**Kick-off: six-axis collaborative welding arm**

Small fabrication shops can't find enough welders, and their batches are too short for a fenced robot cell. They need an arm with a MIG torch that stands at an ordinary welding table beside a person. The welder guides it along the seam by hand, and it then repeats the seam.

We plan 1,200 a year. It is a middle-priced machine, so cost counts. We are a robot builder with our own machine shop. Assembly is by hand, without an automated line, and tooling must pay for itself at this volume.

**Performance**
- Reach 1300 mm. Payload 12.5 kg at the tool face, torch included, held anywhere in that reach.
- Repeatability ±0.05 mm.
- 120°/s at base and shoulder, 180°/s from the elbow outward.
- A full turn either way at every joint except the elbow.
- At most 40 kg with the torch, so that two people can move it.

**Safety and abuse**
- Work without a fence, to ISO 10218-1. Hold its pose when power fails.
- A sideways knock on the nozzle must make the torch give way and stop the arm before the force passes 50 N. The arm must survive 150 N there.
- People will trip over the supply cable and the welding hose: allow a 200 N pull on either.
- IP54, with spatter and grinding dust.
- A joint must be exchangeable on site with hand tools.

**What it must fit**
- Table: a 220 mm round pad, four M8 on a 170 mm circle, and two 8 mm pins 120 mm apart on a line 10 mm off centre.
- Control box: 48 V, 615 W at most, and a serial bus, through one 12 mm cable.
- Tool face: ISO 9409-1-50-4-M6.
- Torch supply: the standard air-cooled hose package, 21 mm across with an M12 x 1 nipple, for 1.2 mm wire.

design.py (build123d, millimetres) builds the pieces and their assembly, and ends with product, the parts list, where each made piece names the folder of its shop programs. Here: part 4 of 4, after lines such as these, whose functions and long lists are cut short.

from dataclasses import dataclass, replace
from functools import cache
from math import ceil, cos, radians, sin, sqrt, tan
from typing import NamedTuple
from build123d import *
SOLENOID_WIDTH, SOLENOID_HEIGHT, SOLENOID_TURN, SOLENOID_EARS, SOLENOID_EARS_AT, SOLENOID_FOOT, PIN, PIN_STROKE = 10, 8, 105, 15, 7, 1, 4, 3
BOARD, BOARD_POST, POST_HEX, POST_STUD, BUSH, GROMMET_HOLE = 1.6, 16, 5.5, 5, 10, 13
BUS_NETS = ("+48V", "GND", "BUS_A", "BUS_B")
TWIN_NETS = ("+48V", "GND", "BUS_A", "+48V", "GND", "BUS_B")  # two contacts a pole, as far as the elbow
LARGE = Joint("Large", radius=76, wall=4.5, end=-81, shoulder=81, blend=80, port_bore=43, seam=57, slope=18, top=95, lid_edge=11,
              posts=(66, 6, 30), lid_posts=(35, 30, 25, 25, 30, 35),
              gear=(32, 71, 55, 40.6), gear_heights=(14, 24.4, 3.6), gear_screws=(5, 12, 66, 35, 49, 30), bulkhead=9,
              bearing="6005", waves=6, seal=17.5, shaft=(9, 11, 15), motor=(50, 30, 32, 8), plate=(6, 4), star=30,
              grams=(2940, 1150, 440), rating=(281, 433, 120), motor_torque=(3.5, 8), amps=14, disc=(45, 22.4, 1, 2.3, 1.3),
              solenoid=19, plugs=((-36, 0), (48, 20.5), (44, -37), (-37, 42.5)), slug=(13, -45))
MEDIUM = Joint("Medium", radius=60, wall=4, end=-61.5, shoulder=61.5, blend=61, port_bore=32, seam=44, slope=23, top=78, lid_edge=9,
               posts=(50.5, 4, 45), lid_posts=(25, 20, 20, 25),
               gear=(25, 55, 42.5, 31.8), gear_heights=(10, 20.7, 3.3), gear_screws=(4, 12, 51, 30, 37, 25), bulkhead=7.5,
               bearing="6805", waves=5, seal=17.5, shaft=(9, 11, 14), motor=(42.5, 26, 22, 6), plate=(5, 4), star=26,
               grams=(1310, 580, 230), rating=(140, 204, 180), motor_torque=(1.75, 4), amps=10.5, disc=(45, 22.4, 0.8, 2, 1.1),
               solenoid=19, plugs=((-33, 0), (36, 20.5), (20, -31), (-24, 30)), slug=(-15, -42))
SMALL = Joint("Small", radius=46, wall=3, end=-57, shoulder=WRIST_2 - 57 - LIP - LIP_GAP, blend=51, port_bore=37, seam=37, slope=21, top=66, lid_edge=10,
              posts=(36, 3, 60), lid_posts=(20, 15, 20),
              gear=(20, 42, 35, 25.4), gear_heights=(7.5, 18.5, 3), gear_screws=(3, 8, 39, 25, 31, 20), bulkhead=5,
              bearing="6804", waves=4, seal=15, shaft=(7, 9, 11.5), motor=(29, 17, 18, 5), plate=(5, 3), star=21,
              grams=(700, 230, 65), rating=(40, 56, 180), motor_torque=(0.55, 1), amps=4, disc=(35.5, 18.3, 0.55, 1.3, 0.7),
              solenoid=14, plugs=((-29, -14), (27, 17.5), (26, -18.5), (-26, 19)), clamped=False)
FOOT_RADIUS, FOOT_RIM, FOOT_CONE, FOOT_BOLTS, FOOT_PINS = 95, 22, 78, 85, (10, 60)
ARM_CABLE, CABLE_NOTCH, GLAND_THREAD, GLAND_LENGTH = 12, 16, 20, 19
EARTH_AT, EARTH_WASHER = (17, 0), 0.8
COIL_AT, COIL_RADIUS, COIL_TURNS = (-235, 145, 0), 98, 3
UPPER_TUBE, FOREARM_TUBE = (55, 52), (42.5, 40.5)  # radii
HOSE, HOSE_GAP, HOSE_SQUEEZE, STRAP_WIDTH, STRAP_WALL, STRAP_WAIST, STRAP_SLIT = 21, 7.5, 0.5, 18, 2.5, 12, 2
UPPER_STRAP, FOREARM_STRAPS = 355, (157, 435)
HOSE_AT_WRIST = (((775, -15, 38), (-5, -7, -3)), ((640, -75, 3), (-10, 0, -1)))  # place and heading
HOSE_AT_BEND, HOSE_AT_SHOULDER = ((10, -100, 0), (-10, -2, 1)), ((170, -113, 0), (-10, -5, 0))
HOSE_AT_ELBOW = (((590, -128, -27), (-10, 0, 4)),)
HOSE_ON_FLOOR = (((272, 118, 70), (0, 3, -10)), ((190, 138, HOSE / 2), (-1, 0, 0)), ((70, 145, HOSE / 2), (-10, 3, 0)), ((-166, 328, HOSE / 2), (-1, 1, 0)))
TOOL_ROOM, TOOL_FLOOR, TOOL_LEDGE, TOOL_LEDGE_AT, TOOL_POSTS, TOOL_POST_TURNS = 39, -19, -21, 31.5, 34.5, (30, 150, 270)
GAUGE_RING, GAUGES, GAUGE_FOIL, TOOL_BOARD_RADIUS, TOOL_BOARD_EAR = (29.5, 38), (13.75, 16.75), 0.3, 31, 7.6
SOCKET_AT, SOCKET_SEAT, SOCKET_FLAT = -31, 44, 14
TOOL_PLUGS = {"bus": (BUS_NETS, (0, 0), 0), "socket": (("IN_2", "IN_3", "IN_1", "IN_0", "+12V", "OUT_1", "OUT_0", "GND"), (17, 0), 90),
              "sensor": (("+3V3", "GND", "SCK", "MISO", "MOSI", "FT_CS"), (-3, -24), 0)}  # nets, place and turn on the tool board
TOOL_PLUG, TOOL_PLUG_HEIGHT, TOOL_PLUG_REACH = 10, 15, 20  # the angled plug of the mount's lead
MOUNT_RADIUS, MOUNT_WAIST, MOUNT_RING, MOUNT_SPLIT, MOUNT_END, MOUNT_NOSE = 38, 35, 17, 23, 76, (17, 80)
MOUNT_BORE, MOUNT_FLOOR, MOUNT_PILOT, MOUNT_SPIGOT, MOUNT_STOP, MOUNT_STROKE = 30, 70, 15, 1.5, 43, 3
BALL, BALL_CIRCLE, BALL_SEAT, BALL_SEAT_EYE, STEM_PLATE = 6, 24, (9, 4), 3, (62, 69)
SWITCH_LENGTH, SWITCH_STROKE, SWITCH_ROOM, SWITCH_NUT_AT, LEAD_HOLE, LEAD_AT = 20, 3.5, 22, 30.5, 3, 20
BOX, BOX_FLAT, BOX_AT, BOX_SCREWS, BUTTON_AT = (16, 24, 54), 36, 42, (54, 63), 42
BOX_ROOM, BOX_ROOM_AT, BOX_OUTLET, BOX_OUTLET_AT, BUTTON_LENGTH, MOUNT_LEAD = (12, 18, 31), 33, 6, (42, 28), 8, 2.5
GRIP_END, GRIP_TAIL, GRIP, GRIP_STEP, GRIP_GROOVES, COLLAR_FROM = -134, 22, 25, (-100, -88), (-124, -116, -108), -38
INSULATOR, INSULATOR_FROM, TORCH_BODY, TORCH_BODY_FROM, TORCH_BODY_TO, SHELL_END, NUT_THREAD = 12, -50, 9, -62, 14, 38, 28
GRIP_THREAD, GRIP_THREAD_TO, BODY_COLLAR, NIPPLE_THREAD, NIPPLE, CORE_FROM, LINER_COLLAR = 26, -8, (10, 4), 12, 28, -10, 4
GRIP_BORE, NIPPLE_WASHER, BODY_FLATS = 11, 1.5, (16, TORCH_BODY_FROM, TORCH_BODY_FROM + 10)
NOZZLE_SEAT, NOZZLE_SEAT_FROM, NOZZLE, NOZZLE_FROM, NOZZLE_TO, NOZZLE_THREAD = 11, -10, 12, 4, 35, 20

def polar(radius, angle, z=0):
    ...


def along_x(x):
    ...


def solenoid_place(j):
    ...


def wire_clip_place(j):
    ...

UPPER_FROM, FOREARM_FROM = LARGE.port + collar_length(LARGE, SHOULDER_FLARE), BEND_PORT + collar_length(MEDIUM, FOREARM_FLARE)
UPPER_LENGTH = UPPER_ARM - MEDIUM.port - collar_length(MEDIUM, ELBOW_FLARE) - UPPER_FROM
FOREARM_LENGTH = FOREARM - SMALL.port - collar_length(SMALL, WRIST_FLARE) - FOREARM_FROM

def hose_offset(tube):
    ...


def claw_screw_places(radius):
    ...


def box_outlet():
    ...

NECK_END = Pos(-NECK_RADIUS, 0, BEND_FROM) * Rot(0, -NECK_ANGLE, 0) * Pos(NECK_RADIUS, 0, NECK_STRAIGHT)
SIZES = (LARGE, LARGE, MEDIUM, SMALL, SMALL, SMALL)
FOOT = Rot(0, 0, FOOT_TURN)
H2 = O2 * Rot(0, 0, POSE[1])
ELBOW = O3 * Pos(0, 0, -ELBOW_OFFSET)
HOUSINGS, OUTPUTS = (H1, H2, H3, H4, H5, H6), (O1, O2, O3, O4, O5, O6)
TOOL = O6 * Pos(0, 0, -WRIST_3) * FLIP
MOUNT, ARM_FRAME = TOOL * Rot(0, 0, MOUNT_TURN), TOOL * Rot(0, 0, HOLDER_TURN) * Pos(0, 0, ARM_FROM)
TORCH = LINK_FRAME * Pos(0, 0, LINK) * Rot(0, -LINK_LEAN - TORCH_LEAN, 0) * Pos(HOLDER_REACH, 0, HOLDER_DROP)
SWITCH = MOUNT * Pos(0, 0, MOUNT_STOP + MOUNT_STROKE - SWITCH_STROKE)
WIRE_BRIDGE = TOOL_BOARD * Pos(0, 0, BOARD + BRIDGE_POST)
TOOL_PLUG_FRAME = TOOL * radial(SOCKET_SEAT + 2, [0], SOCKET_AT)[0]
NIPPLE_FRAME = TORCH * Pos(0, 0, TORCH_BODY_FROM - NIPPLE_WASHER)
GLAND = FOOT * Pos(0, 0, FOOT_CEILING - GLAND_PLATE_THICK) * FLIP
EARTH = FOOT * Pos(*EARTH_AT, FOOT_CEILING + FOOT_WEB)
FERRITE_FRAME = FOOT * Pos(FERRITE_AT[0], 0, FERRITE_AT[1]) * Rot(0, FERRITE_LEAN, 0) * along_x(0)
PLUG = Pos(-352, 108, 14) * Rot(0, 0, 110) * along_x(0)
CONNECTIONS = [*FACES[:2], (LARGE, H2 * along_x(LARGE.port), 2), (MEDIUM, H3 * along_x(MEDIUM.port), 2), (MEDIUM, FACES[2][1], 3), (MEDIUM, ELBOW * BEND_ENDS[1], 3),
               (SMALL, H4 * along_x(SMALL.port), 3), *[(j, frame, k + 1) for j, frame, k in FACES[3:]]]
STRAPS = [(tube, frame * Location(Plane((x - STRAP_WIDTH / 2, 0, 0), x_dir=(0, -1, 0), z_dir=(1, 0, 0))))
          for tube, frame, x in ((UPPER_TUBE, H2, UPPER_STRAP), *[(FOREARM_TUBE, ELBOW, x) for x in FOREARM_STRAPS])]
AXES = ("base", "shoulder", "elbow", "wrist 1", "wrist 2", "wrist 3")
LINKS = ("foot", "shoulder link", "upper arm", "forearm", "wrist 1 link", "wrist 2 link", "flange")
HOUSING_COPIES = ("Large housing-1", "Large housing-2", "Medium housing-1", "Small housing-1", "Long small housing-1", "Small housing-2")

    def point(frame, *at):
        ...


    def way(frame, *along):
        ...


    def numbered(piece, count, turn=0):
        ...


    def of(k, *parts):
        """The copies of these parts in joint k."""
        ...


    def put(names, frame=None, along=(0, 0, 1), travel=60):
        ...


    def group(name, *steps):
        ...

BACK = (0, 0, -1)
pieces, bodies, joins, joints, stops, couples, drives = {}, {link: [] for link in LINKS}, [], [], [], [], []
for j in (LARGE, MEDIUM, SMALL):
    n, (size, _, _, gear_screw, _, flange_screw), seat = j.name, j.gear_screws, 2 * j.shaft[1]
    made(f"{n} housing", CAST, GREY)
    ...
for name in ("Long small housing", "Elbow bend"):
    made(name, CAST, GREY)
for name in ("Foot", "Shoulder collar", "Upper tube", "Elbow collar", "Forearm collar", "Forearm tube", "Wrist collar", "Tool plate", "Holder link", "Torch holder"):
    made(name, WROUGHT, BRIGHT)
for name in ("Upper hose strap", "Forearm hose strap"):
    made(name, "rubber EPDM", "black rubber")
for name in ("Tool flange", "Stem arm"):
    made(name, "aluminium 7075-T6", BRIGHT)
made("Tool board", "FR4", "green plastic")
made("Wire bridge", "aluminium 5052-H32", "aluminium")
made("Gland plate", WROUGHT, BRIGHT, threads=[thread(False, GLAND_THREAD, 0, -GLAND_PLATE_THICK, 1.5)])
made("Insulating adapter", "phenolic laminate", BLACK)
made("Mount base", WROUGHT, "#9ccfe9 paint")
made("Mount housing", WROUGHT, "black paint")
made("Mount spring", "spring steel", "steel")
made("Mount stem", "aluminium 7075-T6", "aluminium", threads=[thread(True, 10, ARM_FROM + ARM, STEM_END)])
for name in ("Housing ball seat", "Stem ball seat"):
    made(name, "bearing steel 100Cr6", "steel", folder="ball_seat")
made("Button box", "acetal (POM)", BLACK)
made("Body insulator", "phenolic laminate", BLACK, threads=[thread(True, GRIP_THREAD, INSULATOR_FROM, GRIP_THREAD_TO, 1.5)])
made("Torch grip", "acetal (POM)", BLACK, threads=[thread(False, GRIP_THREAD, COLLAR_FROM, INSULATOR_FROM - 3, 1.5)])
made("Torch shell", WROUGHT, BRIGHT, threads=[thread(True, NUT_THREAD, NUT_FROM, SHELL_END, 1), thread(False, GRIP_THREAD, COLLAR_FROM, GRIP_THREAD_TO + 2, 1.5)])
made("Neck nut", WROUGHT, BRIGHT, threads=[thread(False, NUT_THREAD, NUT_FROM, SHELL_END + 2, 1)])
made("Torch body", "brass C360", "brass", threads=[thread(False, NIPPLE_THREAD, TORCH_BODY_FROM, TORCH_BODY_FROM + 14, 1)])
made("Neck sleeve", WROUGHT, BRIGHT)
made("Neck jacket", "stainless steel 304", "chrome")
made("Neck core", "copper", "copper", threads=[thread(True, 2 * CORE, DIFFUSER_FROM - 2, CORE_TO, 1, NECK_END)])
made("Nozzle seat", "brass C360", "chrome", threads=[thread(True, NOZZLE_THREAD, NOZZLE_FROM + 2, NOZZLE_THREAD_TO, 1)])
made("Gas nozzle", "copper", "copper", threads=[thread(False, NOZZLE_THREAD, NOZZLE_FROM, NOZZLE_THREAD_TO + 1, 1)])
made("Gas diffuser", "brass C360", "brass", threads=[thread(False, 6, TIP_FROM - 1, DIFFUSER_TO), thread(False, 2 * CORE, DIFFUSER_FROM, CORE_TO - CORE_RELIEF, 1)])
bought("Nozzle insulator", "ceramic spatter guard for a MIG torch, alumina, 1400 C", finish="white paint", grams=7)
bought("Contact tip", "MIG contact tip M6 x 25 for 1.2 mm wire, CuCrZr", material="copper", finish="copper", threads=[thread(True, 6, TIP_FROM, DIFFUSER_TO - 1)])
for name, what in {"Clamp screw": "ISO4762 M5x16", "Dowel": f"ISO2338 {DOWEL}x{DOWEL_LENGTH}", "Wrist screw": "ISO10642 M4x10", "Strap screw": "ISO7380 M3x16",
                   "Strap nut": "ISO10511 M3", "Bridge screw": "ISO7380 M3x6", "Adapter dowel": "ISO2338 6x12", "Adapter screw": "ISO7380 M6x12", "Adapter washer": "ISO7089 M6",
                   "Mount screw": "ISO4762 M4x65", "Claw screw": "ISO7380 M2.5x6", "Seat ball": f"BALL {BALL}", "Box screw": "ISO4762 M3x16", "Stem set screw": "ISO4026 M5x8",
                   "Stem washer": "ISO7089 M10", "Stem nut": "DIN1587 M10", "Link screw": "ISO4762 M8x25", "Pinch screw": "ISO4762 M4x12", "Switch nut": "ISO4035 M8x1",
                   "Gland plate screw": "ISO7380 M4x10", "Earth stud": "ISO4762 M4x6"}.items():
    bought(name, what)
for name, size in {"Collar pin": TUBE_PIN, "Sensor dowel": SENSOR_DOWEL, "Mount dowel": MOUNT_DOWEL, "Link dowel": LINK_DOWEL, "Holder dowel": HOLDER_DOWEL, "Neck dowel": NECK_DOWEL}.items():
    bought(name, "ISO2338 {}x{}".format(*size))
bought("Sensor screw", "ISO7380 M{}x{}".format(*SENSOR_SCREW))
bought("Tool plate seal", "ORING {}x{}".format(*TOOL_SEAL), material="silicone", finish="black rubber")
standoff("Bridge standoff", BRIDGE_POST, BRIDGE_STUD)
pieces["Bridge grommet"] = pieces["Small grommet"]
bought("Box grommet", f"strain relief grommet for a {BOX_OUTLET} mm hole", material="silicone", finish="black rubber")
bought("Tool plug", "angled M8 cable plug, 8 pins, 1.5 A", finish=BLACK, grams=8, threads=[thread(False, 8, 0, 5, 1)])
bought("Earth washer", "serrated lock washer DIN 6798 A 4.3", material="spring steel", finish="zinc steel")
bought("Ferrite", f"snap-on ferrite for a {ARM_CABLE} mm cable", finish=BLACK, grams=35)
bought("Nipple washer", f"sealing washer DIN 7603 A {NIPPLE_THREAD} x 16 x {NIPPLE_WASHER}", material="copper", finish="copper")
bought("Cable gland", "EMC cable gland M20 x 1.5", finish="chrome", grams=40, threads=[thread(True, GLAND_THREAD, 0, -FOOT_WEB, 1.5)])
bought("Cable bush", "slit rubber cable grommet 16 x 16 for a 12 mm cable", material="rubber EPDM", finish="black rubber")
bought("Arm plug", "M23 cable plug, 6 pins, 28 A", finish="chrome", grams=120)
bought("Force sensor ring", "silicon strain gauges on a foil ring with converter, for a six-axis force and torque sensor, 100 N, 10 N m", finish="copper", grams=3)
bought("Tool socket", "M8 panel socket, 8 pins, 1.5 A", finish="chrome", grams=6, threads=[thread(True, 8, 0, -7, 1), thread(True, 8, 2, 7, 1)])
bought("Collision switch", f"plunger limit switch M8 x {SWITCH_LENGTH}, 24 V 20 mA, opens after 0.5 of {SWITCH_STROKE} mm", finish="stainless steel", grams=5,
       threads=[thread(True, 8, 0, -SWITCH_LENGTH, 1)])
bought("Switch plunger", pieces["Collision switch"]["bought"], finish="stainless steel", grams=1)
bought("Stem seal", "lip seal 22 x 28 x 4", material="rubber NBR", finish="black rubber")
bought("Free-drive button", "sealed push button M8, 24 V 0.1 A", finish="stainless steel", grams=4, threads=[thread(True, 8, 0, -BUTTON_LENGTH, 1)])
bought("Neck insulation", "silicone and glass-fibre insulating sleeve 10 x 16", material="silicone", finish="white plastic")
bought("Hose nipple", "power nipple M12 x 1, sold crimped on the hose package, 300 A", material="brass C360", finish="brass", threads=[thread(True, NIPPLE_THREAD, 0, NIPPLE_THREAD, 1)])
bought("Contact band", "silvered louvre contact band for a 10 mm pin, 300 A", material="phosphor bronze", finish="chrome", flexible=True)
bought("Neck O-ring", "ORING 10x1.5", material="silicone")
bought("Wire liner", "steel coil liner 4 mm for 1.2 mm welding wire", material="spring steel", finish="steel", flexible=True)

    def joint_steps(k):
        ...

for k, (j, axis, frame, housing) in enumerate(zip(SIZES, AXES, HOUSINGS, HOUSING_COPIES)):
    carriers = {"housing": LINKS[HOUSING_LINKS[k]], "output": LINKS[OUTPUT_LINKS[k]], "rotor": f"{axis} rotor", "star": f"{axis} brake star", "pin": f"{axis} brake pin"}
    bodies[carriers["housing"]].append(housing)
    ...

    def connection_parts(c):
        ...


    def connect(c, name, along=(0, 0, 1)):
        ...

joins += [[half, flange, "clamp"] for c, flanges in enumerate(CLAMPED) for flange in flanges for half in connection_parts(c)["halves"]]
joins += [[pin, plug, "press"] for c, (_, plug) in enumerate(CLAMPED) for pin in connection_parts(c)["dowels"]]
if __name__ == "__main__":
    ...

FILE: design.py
    for c, (j, _, link) in enumerate(CONNECTIONS):
        parts = connection_parts(c)
        bodies[LINKS[link]] += [copy for some in parts.values() for copy in some]
        joins += [[seal, half, "glue"] for seal, half in zip(parts.get("seals", []), parts.get("halves", []))]
        joins.append([*parts["ring"], parts["halves"][0] if j.clamped else (*HOUSING_COPIES, "Tool flange-1")[c - 3], "clamp"])

    bodies["upper arm"] += ["Shoulder collar-1", "Upper tube-1", "Elbow collar-1", *numbered("Collar pin", 2), "Upper hose strap-1", "Strap screw-1", "Strap nut-1"]
    bodies["forearm"] += ["Elbow bend-1", "Forearm collar-1", "Forearm tube-1", "Wrist collar-1", *numbered("Collar pin", 2, 1), *numbered("Forearm hose strap", 2),
                          "Strap screw-2", "Strap screw-3", "Strap nut-2", "Strap nut-3"]
    for link, counts in {"flange": {"Tool flange": 1, "Force sensor ring": 1, "Tool plate": 1, "Tool plate seal": 1, "Sensor dowel": 2, "Sensor screw": 4,
                                    "Tool socket": 1, "Tool board": 1, "Bridge standoff": 3, "Wire bridge": 1,
                                    "Bridge grommet": 1, "Bridge screw": 3, "Insulating adapter": 1, "Mount dowel": 1, "Switch nut": 1, "Box grommet": 1, "Tool plug": 1,
                                    "Adapter dowel": 1, "Adapter washer": 4, "Adapter screw": 4, "Mount base": 1, "Mount screw": 4, "Collision switch": 1, "Mount housing": 1, "Claw screw": 12, "Seat ball": 3,
                                    "Housing ball seat": 3, "Stem seal": 1, "Mount spring": 1, "Button box": 1, "Box screw": 2, "Free-drive button": 1},
                         "torch": {"Mount stem": 1, "Stem arm": 1, "Stem set screw": 1, "Stem washer": 1, "Stem nut": 1, "Holder link": 1, "Link screw": 2, "Torch holder": 1, "Pinch screw": 2,
                                   "Torch shell": 1, "Torch grip": 1, "Torch body": 1, "Neck nut": 1, "Neck sleeve": 1, "Neck jacket": 1, "Neck insulation": 1, "Neck core": 1,
                                   "Hose nipple": 1, "Contact band": 1, "Neck O-ring": 1, "Wire liner": 1, "Nozzle seat": 1, "Gas diffuser": 1, "Contact tip": 1, "Gas nozzle": 1,
                                   "Stem ball seat": 3, "Link dowel": 4, "Holder dowel": 1, "Neck dowel": 2, "Body insulator": 1, "Nipple washer": 1, "Nozzle insulator": 1}}.items():
        bodies.setdefault(link, []).extend(copy for piece, count in counts.items() for copy in numbered(piece, count))
    STRAP_COPIES = ("Upper hose strap-1", "Forearm hose strap-1", "Forearm hose strap-2")
    joins += [["Shoulder collar-1", "Upper tube-1", "glue"], ["Elbow collar-1", "Upper tube-1", "glue"], ["Forearm collar-1", "Forearm tube-1", "glue"], ["Wrist collar-1", "Forearm tube-1", "glue"],
              *[[strap, tube, "clamp"] for strap, tube in zip(STRAP_COPIES, ("Upper tube-1", "Forearm tube-1", "Forearm tube-1"))], ["Cable bush-1", "Foot-1", "glue"],
              ["Force sensor ring-1", "Tool flange-1", "glue"], ["Mount dowel-1", "Mount base-1", "press"], ["Adapter dowel-1", "Insulating adapter-1", "press"],
              *[[seat, other, "glue"] for seat, ball in zip(numbered("Housing ball seat", 3), numbered("Seat ball", 3)) for other in ("Mount housing-1", ball)],
              *[[seat, "Mount stem-1", "press"] for seat in numbered("Stem ball seat", 3)], *[[pin, "Tool plate-1", "press"] for pin in numbered("Sensor dowel", 2)],
              ["Torch holder-1", "Torch shell-1", "clamp"], ["Stem seal-1", "Mount housing-1", "press"], ["Torch body-1", "Body insulator-1", "press"], ["Neck sleeve-1", "Neck jacket-1", "glue"],
              ["Nozzle seat-1", "Neck jacket-1", "crimp"], *[[pin, "Holder link-1", "press"] for pin in numbered("Link dowel", 4)],
              *[[pin, "Torch shell-1", "press"] for pin in ("Holder dowel-1", *numbered("Neck dowel", 2))],
              *[[pin, f"{collar} collar-1", "press"] for pin, collar in zip(numbered("Collar pin", 4), ("Shoulder", "Elbow", "Forearm", "Wrist"))]]
    # A knock from the side tips the stem over two of its balls: the switch opens at 2.4 degrees and the boss stops it at 5.3. Only the push along the axis is a joint
    joints.append({"name": "collision", "type": "slide", "on": "flange", "moves": "torch", "at": point(TOOL, 0, 0, STEM_PLATE[0]), "axis": way(TOOL, *BACK), "range": [0, MOUNT_STROKE]})
    stops += [{"joint": "collision", "at": 0, "between": ["Stem ball seat-1", "Seat ball-1"]}, {"joint": "collision", "at": MOUNT_STROKE, "between": ["Mount stem-1", "Mount base-1"]}]
    bodies["switch plunger"] = ["Switch plunger-1"]
    joints.append({"name": "switch", "type": "slide", "on": "flange", "moves": "switch plunger", "at": point(SWITCH), "axis": way(TOOL, *BACK), "range": [0, SWITCH_STROKE]})
    stops += [{"joint": "switch", "at": end, "between": ["Switch plunger-1", "Collision switch-1"]} for end in (0, SWITCH_STROKE)]
    followers = [{"joint": "switch", "between": ["Switch plunger-1", "Mount stem-1"], "toward": -1}]

    # Screws in metal and the body insulator go in with thread locker. The wave generator is pressed on by its hub, with the shaft's rear end on the anvil.
    # The rear bearing is clamped in its plate first, and then pressed on the shaft by its inner ring. The output encoder ring is pressed on with retaining compound.
    # The collision mount is closed on the bench before the glue of the housing's ball seats sets, so that they centre on the stem's.
    # Then its switch is turned in from behind until it opens, backed off half a turn and locked.
    # A bench press holds the disc springs down for their circlips, and the mount housing for its screws.
    TIP = TORCH * NECK_END
    order = [
        put("Foot-1"), group("cable entry", put("Gland plate-1"), put("Cable gland-1", FOOT, BACK)), put("@cable entry", FOOT, BACK, 90), put(numbered("Gland plate screw", 2), FOOT, BACK, 90),
        put("Earth washer-1", FOOT), put("Earth stud-1", FOOT), put("Cable bush-1", FOOT, (1, 0, 0), 20), put("Ferrite-1", FOOT, BACK), put("Arm plug-1", FOOT),
        *joint_steps(0), *connect(0, "@base joint"), *joint_steps(1), *connect(1, "@shoulder joint"),
        group("upper tube", put("Upper tube-1"), put(STRAP_COPIES[0], H2, (1, 0, 0), 200), put("Shoulder collar-1", H2, (-1, 0, 0)), put("Elbow collar-1", H2, (1, 0, 0)),
              put(numbered("Collar pin", 2), H2, (0, -1, 0), 15)), *connect(2, "@upper tube"),
        *joint_steps(2), *connect(3, "@elbow joint", BACK), *connect(4, "Elbow bend-1", BACK),
        group("forearm tube", put("Forearm tube-1"), put(STRAP_COPIES[1], ELBOW, (-1, 0, 0), 100), put(STRAP_COPIES[2], ELBOW, (1, 0, 0), 100), put("Forearm collar-1", ELBOW, (-1, 0, 0)),
              put("Wrist collar-1", ELBOW, (1, 0, 0)), put(numbered("Collar pin", 2, 1), ELBOW, (0, -1, 0), 15)), *connect(5, "@forearm tube"),
        *[step for k in (3, 4, 5) for step in joint_steps(k) + connect(k + 3, f"@{AXES[k]} joint", BACK)],
        group("tool plate", put("Tool plate-1"), put(numbered("Sensor dowel", 2), TOOL, BACK), {"put": ["Tool plate seal-1"], "in_place": "opened"}),
        group("sensor flange", put("Tool flange-1"), put("Force sensor ring-1", TOOL, BACK), put("@tool plate", TOOL), put(numbered("Sensor screw", 4), TOOL, BACK), put("Tool board-1", TOOL, BACK),
              put(numbered("Bridge standoff", 3), TOOL, BACK), put("Tool socket-1", TOOL, (1, 0, 0)), put("Wire bridge-1", TOOL, BACK), put(numbered("Bridge screw", 3), TOOL, BACK),
              put("Bridge grommet-1", TOOL, BACK)),
        *connect(9, "@sensor flange", BACK),
        *[{"put": connection_parts(c)["ring"], "in_place": "opened"} for c in range(len(CONNECTIONS))],
        *[put(of(k, part), frame) for k, frame in enumerate(HOUSINGS) for part in ("lid gasket", "lid", "lid washer", "lid screw")],
        group("adapter", put("Insulating adapter-1"), put("Adapter dowel-1", TOOL, BACK)),
        group("mount housing", put("Mount housing-1"), *[put(numbered(name, 3), TOOL, BACK) for name in ("Housing ball seat", "Seat ball")], put("Stem seal-1", TOOL, BACK)),
        group("stem", put("Mount stem-1"), put(numbered("Stem ball seat", 3), TOOL)),
        group("button box", put("Button box-1"), put("Free-drive button-1", MOUNT, (1, 0, 0)), put("Box grommet-1", MOUNT, (0, -1, 0))),
        group("collision mount", put("Mount base-1"), put("Mount dowel-1", TOOL, BACK), put("Mount spring-1", TOOL), put("@stem", TOOL), put("@mount housing", TOOL, travel=110),
              *[put(copy, MOUNT * place, travel=10) for copy, place in zip(numbered("Claw screw", 12), claw_screw_places(0))],
              put(["Collision switch-1", "Switch plunger-1"], TOOL, BACK), put("Switch nut-1", TOOL, BACK), put("@button box", MOUNT, (1, 0, 0)), put(numbered("Box screw", 2), MOUNT, (1, 0, 0))),
        put("@adapter", TOOL), *[put(numbered(name, 4), TOOL) for name in ("Adapter washer", "Adapter screw")],
        put("@collision mount", TOOL), put(numbered("Mount screw", 4), TOOL, travel=80), put("Tool plug-1", TOOL, (1, 0, 0)),
        put("Stem arm-1", TOOL), put("Stem washer-1", TOOL), put("Stem nut-1", TOOL), put("Stem set screw-1", ARM_FRAME, (-1, 0, 0), 15),
        group("link", put("Holder link-1"), put(numbered("Link dowel", 4), TORCH, (0, 1, 0))),
        put("@link", TORCH, (0, -1, 0)), put("Link screw-1", TORCH, (0, -1, 0)), put("Torch holder-1", TORCH, (0, 1, 0)), put("Link screw-2", TORCH, (0, 1, 0)),
        group("torch body", put("Torch body-1"), *[{"put": [name], "in_place": "threaded"} for name in ("Contact band-1", "Neck O-ring-1")], put("Body insulator-1", TORCH, BACK, 90)),
        group("torch", put("Torch shell-1"), put(["Holder dowel-1", *numbered("Neck dowel", 2)], TORCH, travel=70), put("@torch body", TORCH, BACK, 70)),
        put("@torch", TORCH, BACK, 70), put(numbered("Pinch screw", 2), TORCH, (0, 1, 0)), *[put(name, TORCH, BACK, 70) for name in ("Nipple washer-1", "Hose nipple-1", "Torch grip-1")],
        group("sleeve", put("Neck sleeve-1"), put("Neck nut-1", TORCH, travel=190)),
        group("neck", put("Neck core-1"), {"put": ["Neck insulation-1"], "along": "Neck core-1"}, {"put": ["Neck jacket-1"], "along": "Neck insulation-1"},
              put("@sleeve", TORCH, BACK, 230), *[put(f"{name}-1", TIP) for name in ("Nozzle seat", "Gas diffuser", "Contact tip", "Nozzle insulator", "Gas nozzle")],
              {"put": ["Wire liner-1"], "in_place": "threaded"}),
        put("@neck", TORCH, travel=120),
        *[put(f"{name}-{n + 1}", frame, (0, side, 0), 30) for n, (_, frame) in enumerate(STRAPS) for name, side in (("Strap screw", 1), ("Strap nut", -1))],
    ]

    # ============================================================ wiring, inside the arm
    # 48 V, 7 A (13 A for seconds), comes from the control box through the arm cable and runs from board to board, with the RS-485 pair.
    # As far as the elbow each pole has two AWG18 wires and two contacts, behind the box's 14 A breaker; a 5 A fuse on the elbow's board guards the wrists' finer wires.
    # At a stop the drives ramp down into the box's dump resistor, and the box then cuts the rail. Either of a board's two processors drops its brake pin,
    # and under 42.6 V, more than a coasting motor feeds back, the 12 V for solenoid and gate drivers shuts off by itself.
    # Each processor has its own regulators, bus transceiver, head on the output ring and current reading, and reads that 12 V back; both watch position, speed and torque.
    # Each drive board makes 12 V, 1 A (gate drivers, brake solenoid at J4), and twice 5 V (angle sensors) and 3.3 V (processors); its bridge feeds the motor at J3.
    # Phase currents are 14, 10.5 and 4 A without end and 21, 15 and 5 A at peak torque; the plugs bear 15 A (30 at peak) in the arm and 10 A in the wrists.
    # The tool board makes 12 V for the tool socket (J2) and 3.3 V for the force sensor (J3). Collision switch and free-drive button plug into that socket.
    def along(frame, *points):
        return [point(frame, *at) for at in points]

    def socket(k, ref, **more):
        if k == len(SIZES):
            return {"board": "Tool board-1", "ref": ref, **more}
        if ref in ("J1", "J2") and SIZES[k] is not MEDIUM:
            more["keyed"] = "J1 and J2 are wired in parallel"
        if (SIZES[k], ref) == (SMALL, "J1"):
            more["fitted_in_place"] = True
        if (SIZES[k], ref) in ((LARGE, "J1"), (LARGE, "J2"), (MEDIUM, "J2")):
            more["amps"] = 8.5  # Micro-Fit 3.0 contact for AWG18
        return {"board": of(k, "drive board")[0], "ref": ref, **more}

    def over_plugs(j):
        return j.board + BOARD + 21.5 + 5 * j.clamped

    def to_grommet(k):
        j = SIZES[k]
        return along(HOUSINGS[k], (j.plugs[0][0] / 2, j.plugs[0][1] / 2, over_plugs(j)), (0, 0, j.board + 10))

    def through_shaft(k):
        j = SIZES[k]
        return along(HOUSINGS[k], (0, 0, j.deck), (0, 0, j.seat), (0, 0, j.mate))

    def to_clip(k):
        j = SIZES[k]
        (x, y), clip = j.plugs[1], wire_clip_place(j).position.X
        return along(HOUSINGS[k], (x + 3, y / 2 + 2, over_plugs(j)), (clip - 1, 3, j.board + 6))

    def hold(copy, frame):
        return {"by": copy, "at": point(frame), "along": way(frame)}

    HOLDS = {"bridge": hold("Bridge grommet-1", WIRE_BRIDGE * Pos(0, 0, BOARD / 2))}
    for k, (j, frame) in enumerate(zip(SIZES, HOUSINGS)):
        HOLDS |= {f"clip {k + 1}": hold(*of(k, "wire clip"), frame * wire_clip_place(j)), f"grommet {k + 1}": hold(*of(k, "grommet"), frame * Pos(0, 0, j.board + BOARD / 2))}

    def bus(name, start, end, route, nets, amps, after, **cover):
        """Fine-stranded torsion wire. In the short runs it lies loose, so that each wire takes the joint's twist by itself; only the data pair is twisted."""
        size, amps = ("AWG18", amps / 2) if nets is TWIN_NETS else ("AWG22", amps)
        kinds = {"+48V": (f"{size} red PTFE flex", amps), "GND": (f"{size} black PTFE flex", amps), "BUS_A": ("AWG24 white PTFE flex", 0.05), "BUS_B": ("AWG24 blue PTFE flex", 0.05)}
        return {"name": name, "after": after, "ends": {"in": start, "out": end}, "holds": {key: HOLDS[key] for key in HOLDS if key in route}, "runs": [{"via": ["in", *route, "out"], **cover}],
                "wires": [[net, f"in.{n + 1}", f"out.{n + 1}", *kinds[net.split(">")[-1]]] for n, net in enumerate(nets)]}

    def leads(name, unit, frame, at, out, row, plug, free, route, nets, size, colours, amps, after, pitch=1, **cover):
        return {"name": name, "after": after, "runs": [{"via": ["unit", free, *along(frame, *route), "board"], **cover}],
                "ends": {"unit": {"on": unit, "by": "lead", "at": point(frame, *at), "out": way(frame, *out), "row": way(frame, *row), "pitch": pitch}, "board": plug},
                "wires": [[net, f"unit.{n + 1}", f"board.{n + 1}", f"{size} {colour} PTFE", amps] for n, (net, colour) in enumerate(zip(nets, colours.split()))]}

    harnesses = [
        bus("Base to shoulder", socket(0, "J2"), socket(1, "J1"), [75, *to_clip(0), "clip 1", 188, *through_shaft(1)[::-1], "grommet 2", 65, *to_grommet(1)[::-1]], TWIN_NETS, 7, "@shoulder joint"),
        bus("Upper arm", socket(1, "J2"), socket(2, "J2"), [75, *to_clip(1), "clip 2", 550, *along(H2, (UPPER_FROM, 0, 0), (UPPER_FROM + UPPER_LENGTH, 0, 0)), "clip 3", 75, *to_clip(2)[::-1]],
            TWIN_NETS, 7, "@elbow joint", cover="twisted"),
        bus("Forearm", socket(2, "J1"), socket(3, "J2"), [60, *to_grommet(2), "grommet 3", 720, *through_shaft(2), *along(ELBOW, (18, 0, 18), (FOREARM_FROM, 0, 0), (FOREARM_FROM + FOREARM_LENGTH, 0, 0)),
                                                          "clip 4", 65, *to_clip(3)[::-1]], ("WRISTS>+48V", *BUS_NETS[1:]), 3, "@wrist 1 joint", cover="twisted"),
        bus("Wrist 1 to 2", socket(3, "J1"), socket(4, "J2"), [55, *to_grommet(3), "grommet 4", 150, *through_shaft(3), "clip 5", 65, *to_clip(4)[::-1]], BUS_NETS, 2, "@wrist 2 joint"),
        bus("Wrist 2 to 3", socket(4, "J1"), socket(5, "J2"), [55, *to_grommet(4), "grommet 5", 132, *through_shaft(4), "clip 6", 65, *to_clip(5)[::-1]], BUS_NETS, 1.5, "@wrist 3 joint"),
        bus("Wrist 3 to tool", socket(5, "J1", after="@sensor flange"), socket(6, "J1"), [55, *to_grommet(5), "grommet 6", 120, *through_shaft(5), "bridge", 7], BUS_NETS, 0.5, "Bridge grommet-1"),
    ]
    for k, (j, axis, frame) in enumerate(zip(SIZES, AXES, HOUSINGS)):
        *_, (x, y), brake = j.plugs
        slot, winding, notch, board = j.motor[0] + 3, j.stator + sum(j.motor[2:]), polar(j.inside - 4.5, SOLENOID_TURN + 20)[:2], of(k, "drive board")[0]
        coil = solenoid_place(j) * Pos(j.solenoid - 3, SOLENOID_WIDTH / 2, SOLENOID_HEIGHT - 2)
        harnesses += [leads(f"{axis.capitalize()} motor", of(k, "stator")[0], frame, (j.motor[0] - 5.3, 0, winding), (0, 0, 1), (0, 1, 0), socket(k, "J3", fitted_in_place=True), {LARGE: 90, MEDIUM: 85, SMALL: 65}[j],
                            [(slot, -3, j.board), (slot - 1, -5, j.board + 14), ((x + slot) / 2, y / 2 - 3, over_plugs(j))], "UVW", "AWG16" if j.clamped else "AWG20", "yellow green blue",
                            j.amps, board, 2.2),
                      leads(f"{axis.capitalize()} brake", of(k, "solenoid")[0], frame, point(coil), way(coil, 0, 1, 0), (0, 0, 1), socket(k, "J4"), 60 if j is LARGE else 50,
                            [(*notch, j.board - 2), (*notch, j.board + 8), ((notch[0] + brake[0]) / 2, (notch[1] + brake[1]) / 2, j.board + 16)], ("+12V_SAFE", "BRAKE"), "AWG26", "red black", 0.17, board)]
    above = TOOL_LEDGE - BOARD - 13
    harnesses += [
        leads("Tool socket", "Tool socket-1", TOOL, (SOCKET_SEAT - 7, 0, SOCKET_AT), (-1, 0, 0), (0, 1, 0), socket(6, "J2", fitted_in_place=True), 27, [(23, 0, above)],
              TOOL_PLUGS["socket"][0], "AWG28", "white brown green yellow grey pink blue red", 0.5, "Tool socket-1", 0.8),
        leads("Force sensor", "Force sensor ring-1", TOOL, (-3, 35, TOOL_FLOOR - GAUGE_FOIL), BACK, (1, 0, 0), socket(6, "J3"), 36, [(-3, 35, above + 8), (-3, 30, above)],
              TOOL_PLUGS["sensor"][0], "AWG28", "red black yellow green blue white", 0.02, "Tool board-1"),
        {"name": "Mount lead", "after": "Tool plug-1",
         "ends": {"switch": {"on": "Collision switch-1", "by": "lead", "at": point(SWITCH, 0, 0, -SWITCH_LENGTH), "out": way(MOUNT, *BACK), "row": way(MOUNT, 0, 1, 0), "pitch": 1},
                  "button": {"on": "Free-drive button-1", "by": "solder", "at": point(MOUNT, BOX_FLAT + BOX[0] - BUTTON_LENGTH, 0, BUTTON_AT), "out": way(MOUNT, -1, 0, 0), "row": way(MOUNT, 0, 1, 0), "pitch": 2,
                             "after": "Free-drive button-1"},
                  "plug": {"on": "Tool socket-1", "drawn": "Tool plug-1", "by": "M8 8", "at": point(TOOL_PLUG_FRAME, TOOL_PLUG_REACH, 0, TOOL_PLUG_HEIGHT), "out": way(TOOL), "fitted_in_place": True}},
         "holds": {"outlet": hold("Box grommet-1", MOUNT * box_outlet() * Pos(0, 0, -1))},
         "runs": [["switch", 66, *along(MOUNT, (4, 0, LEAD_AT - 3), (SWITCH_ROOM / 2, 0, LEAD_AT), (BOX_FLAT, 0, LEAD_AT), (BOX_OUTLET_AT[0] + 1, 2, LEAD_AT + 4)), "outlet"],
                  ["button", 27, point(MOUNT, BOX_FLAT + 3, 2, BUTTON_AT - 6), "outlet"], {"via": ["outlet", 60, "plug"], "cover": "sleeve"}],
         "wires": [[net, end, f"plug.{TOOL_PLUGS['socket'][0].index(net) + 1}", f"AWG28 {colour} PTFE", 0.02]
                   for net, end, colour in (("+12V", "switch.1", "brown"), ("IN_0", "switch.2", "blue"), ("+12V", "button.1", "white"), ("IN_1", "button.2", "black"))]},
    ]
    # The arm cable is a bought cord set. Outside the foot it lies coiled on the table, up to its M23 plug: pin 1 +48V, 2 GND, 3 BUS_A, 4 BUS_B, 5 earth, shell to the screen.
    # From the foot's earth stud the bond goes on through the clamps, the gears' bearings and the collars' pins.
    outlet = FOOT * Pos(FOOT_RADIUS + 55, 15, CABLE_NOTCH / 2) * Rot(0, 0, 28)
    cores = (("+48V", "red 2.5 mm2", 7), ("GND", "black 2.5 mm2", 7), ("BUS_A", "white 0.34 mm2", 0.05), ("BUS_B", "blue 0.34 mm2", 0.05), ("PE", "green-yellow 2.5 mm2", 0))
    arm_cable = bus("Arm cable", {"on": "Cable gland-1", "by": "strip", "at": point(GLAND, 0, 0, -2), "along": way(FOOT)}, socket(0, "J1"),
                    [157, *through_shaft(0)[::-1], "grommet 1", 65, *to_grommet(0)[::-1]], TWIN_NETS, 7, "@base joint")
    arm_cable["ends"] |= {"supply": {"by": "open", "at": point(outlet), "out": way(outlet, -1, 0, 0)},
                          "earth": {"on": "Earth stud-1", "by": "ring M4", "at": point(EARTH, 0, 0, EARTH_WASHER), "out": way(FOOT, 0, 1, 0), "row": way(FOOT), "after": "Earth stud-1"}}
    arm_cable["holds"] |= {"bush": hold("Cable bush-1", FOOT * Pos(0, 0, CABLE_NOTCH / 2) * along_x(FOOT_RADIUS - 4.5)), "ferrite": hold("Ferrite-1", FERRITE_FRAME),
                           "gland": hold("Cable gland-1", GLAND * Pos(0, 0, 12))}
    arm_cable["runs"] += [["supply", 62, "bush", 72, "ferrite", 50, "gland", 14, "in"], ["in", 61, *along(EARTH, (-20, 12, 4), (-12, 27, 4)), "earth"]]
    arm_cable["wires"] = [[net, f"in.{BUS_NETS.index(net) + 1}", *rest] for net, _, *rest in arm_cable["wires"]] + [["PE", "in.5", "earth.1", "2.5 mm2 green-yellow PTFE flex"]]
    arm_cable["cables"] = [{"kind": "3x2.5+2x0.34 screened robot cable", "d": ARM_CABLE, "from": "supply", "to": "in",
                            "cores": [[net, str(n + 1), str(n + 1), core, amps] for n, (net, core, amps) in enumerate(cores)]}]
    harnesses.insert(0, arm_cable)

    # The torch's hose package is a bought conduit for wire, gas and current. It goes on to the wire feeder, and while it is strapped on the program keeps to about half of each range.
    def laid(link, frame, *places):
        return [[link, point(frame, *at), way(frame, *Vector(heading).normalized())] for at, heading in places]

    hose_way = [*laid("torch", TORCH, ((0, 0, TORCH_BODY_FROM - NIPPLE_WASHER - NIPPLE), BACK), ((0, 0, GRIP_END - 20), BACK)),
                *laid("forearm", ELBOW, *HOSE_AT_WRIST, *[((x, -hose_offset(FOREARM_TUBE), 0), (-1, 0, 0)) for x in FOREARM_STRAPS[::-1]], HOSE_AT_BEND),
                *laid("upper arm", H2, *HOSE_AT_ELBOW, ((UPPER_STRAP, -hose_offset(UPPER_TUBE), 0), (-1, 0, 0)), HOSE_AT_SHOULDER), *laid("foot", Pos(), *HOSE_ON_FLOOR)]
    turns = [(polar(COIL_RADIUS, 270 - 45 * n, ARM_CABLE * (0.5 + n / 8)), polar(1, 180 - 45 * n)) for n in range(8 * COIL_TURNS - 1)]
    cable_way = [*laid("foot", outlet, ((0, 0, 0), (1, 0, 0))), *laid("foot", Pos(COIL_AT), *turns, ((0, -COIL_RADIUS - ARM_CABLE, 2.5 * ARM_CABLE), (-10, 0, -1))), *laid("foot", PLUG, ((0, 0, 0), (0, 0, 1)))]

    WELD = [(1.0, 4, 30, 29, 48, 26, -10), (0.4, 8.2, 41.5, 37.5, 62.6, 31.2, -19.6), (0.55, 18.4, 34.8, 44.4, 64, 30.4, -21.8), (0.55, 30, 30.3, 49.4, 66.3, 29.8, -23.9),
            (0.55, 42.6, 29.5, 51.9, 70.1, 30.2, -26.3), (0.55, 55.3, 32.9, 51.4, 75, 31.6, -28.9), (0.5, 65.7, 43.9, 43.6, 64.4, 47.9, -11.6),
            (0.5, 71.8, 28.8, 54.6, 59.6, 45.2, -12.2), (0.5, 70, 10, 30, 25, 20, 35), (1.2, 0, 0, 0, 0, 0, 0)]
    show = [{"move": dict(zip(AXES, angles)), "seconds": seconds, "steady": 1 < n < 8} for n, (seconds, *angles) in enumerate(WELD)]

    product = {
        "name": "Six-axis collaborative welding arm",
        "yearly": 1200,
        "pieces": pieces, "bodies": bodies, "joins": joins, "joints": joints, "stops": stops, "couples": couples, "followers": followers, "drives": drives, "order": order, "harnesses": harnesses,
        "springs": [{"copy": "Mount spring-1", "from": ["flange", point(TOOL, 0, 0, MOUNT_SPLIT)], "to": ["torch", point(TOOL, 0, 0, STEM_PLATE[0])]}],
        "tools": [{"on": "Tool plate-1", "at": point(TOOL), "payload_kg": 12.5}],
        "stands": False, "mounted": ["Foot-1"], "beside": ["Arm plug-1"],
        "cables": [{"d": HOSE, "finish": "black rubber", "through": hose_way}, {"d": ARM_CABLE, "finish": "black rubber", "through": cable_way}], "show": show,
        "spec": {"grams": 36000, "volts": 48, "watts": 615, "ip": 54,
                 "mates": [["Foot-1", "PCD 170"], ["Tool plate-1", "PCD 50"]],
                 "loads": [{"on": "Gas nozzle-1", "newtons": 150, "way": way(TORCH, 0, 1, 0), "at": point(TIP, 0, 0, NOZZLE_TO)},  # a crash: the mount gives at 11 N, and bears this on its stop
                           *[{"joint": axis, "newton_metres": j.rating[1]} for axis, j in zip(AXES, SIZES)]],
                 "flows": [{"of": "argon", "bar": 1, "in": point(NIPPLE_FRAME, 0, 0, 2 - NIPPLE), "out": point(TIP, NOZZLE / 2, 0, NOZZLE_TO - 2), "bore": 1}]},
    }
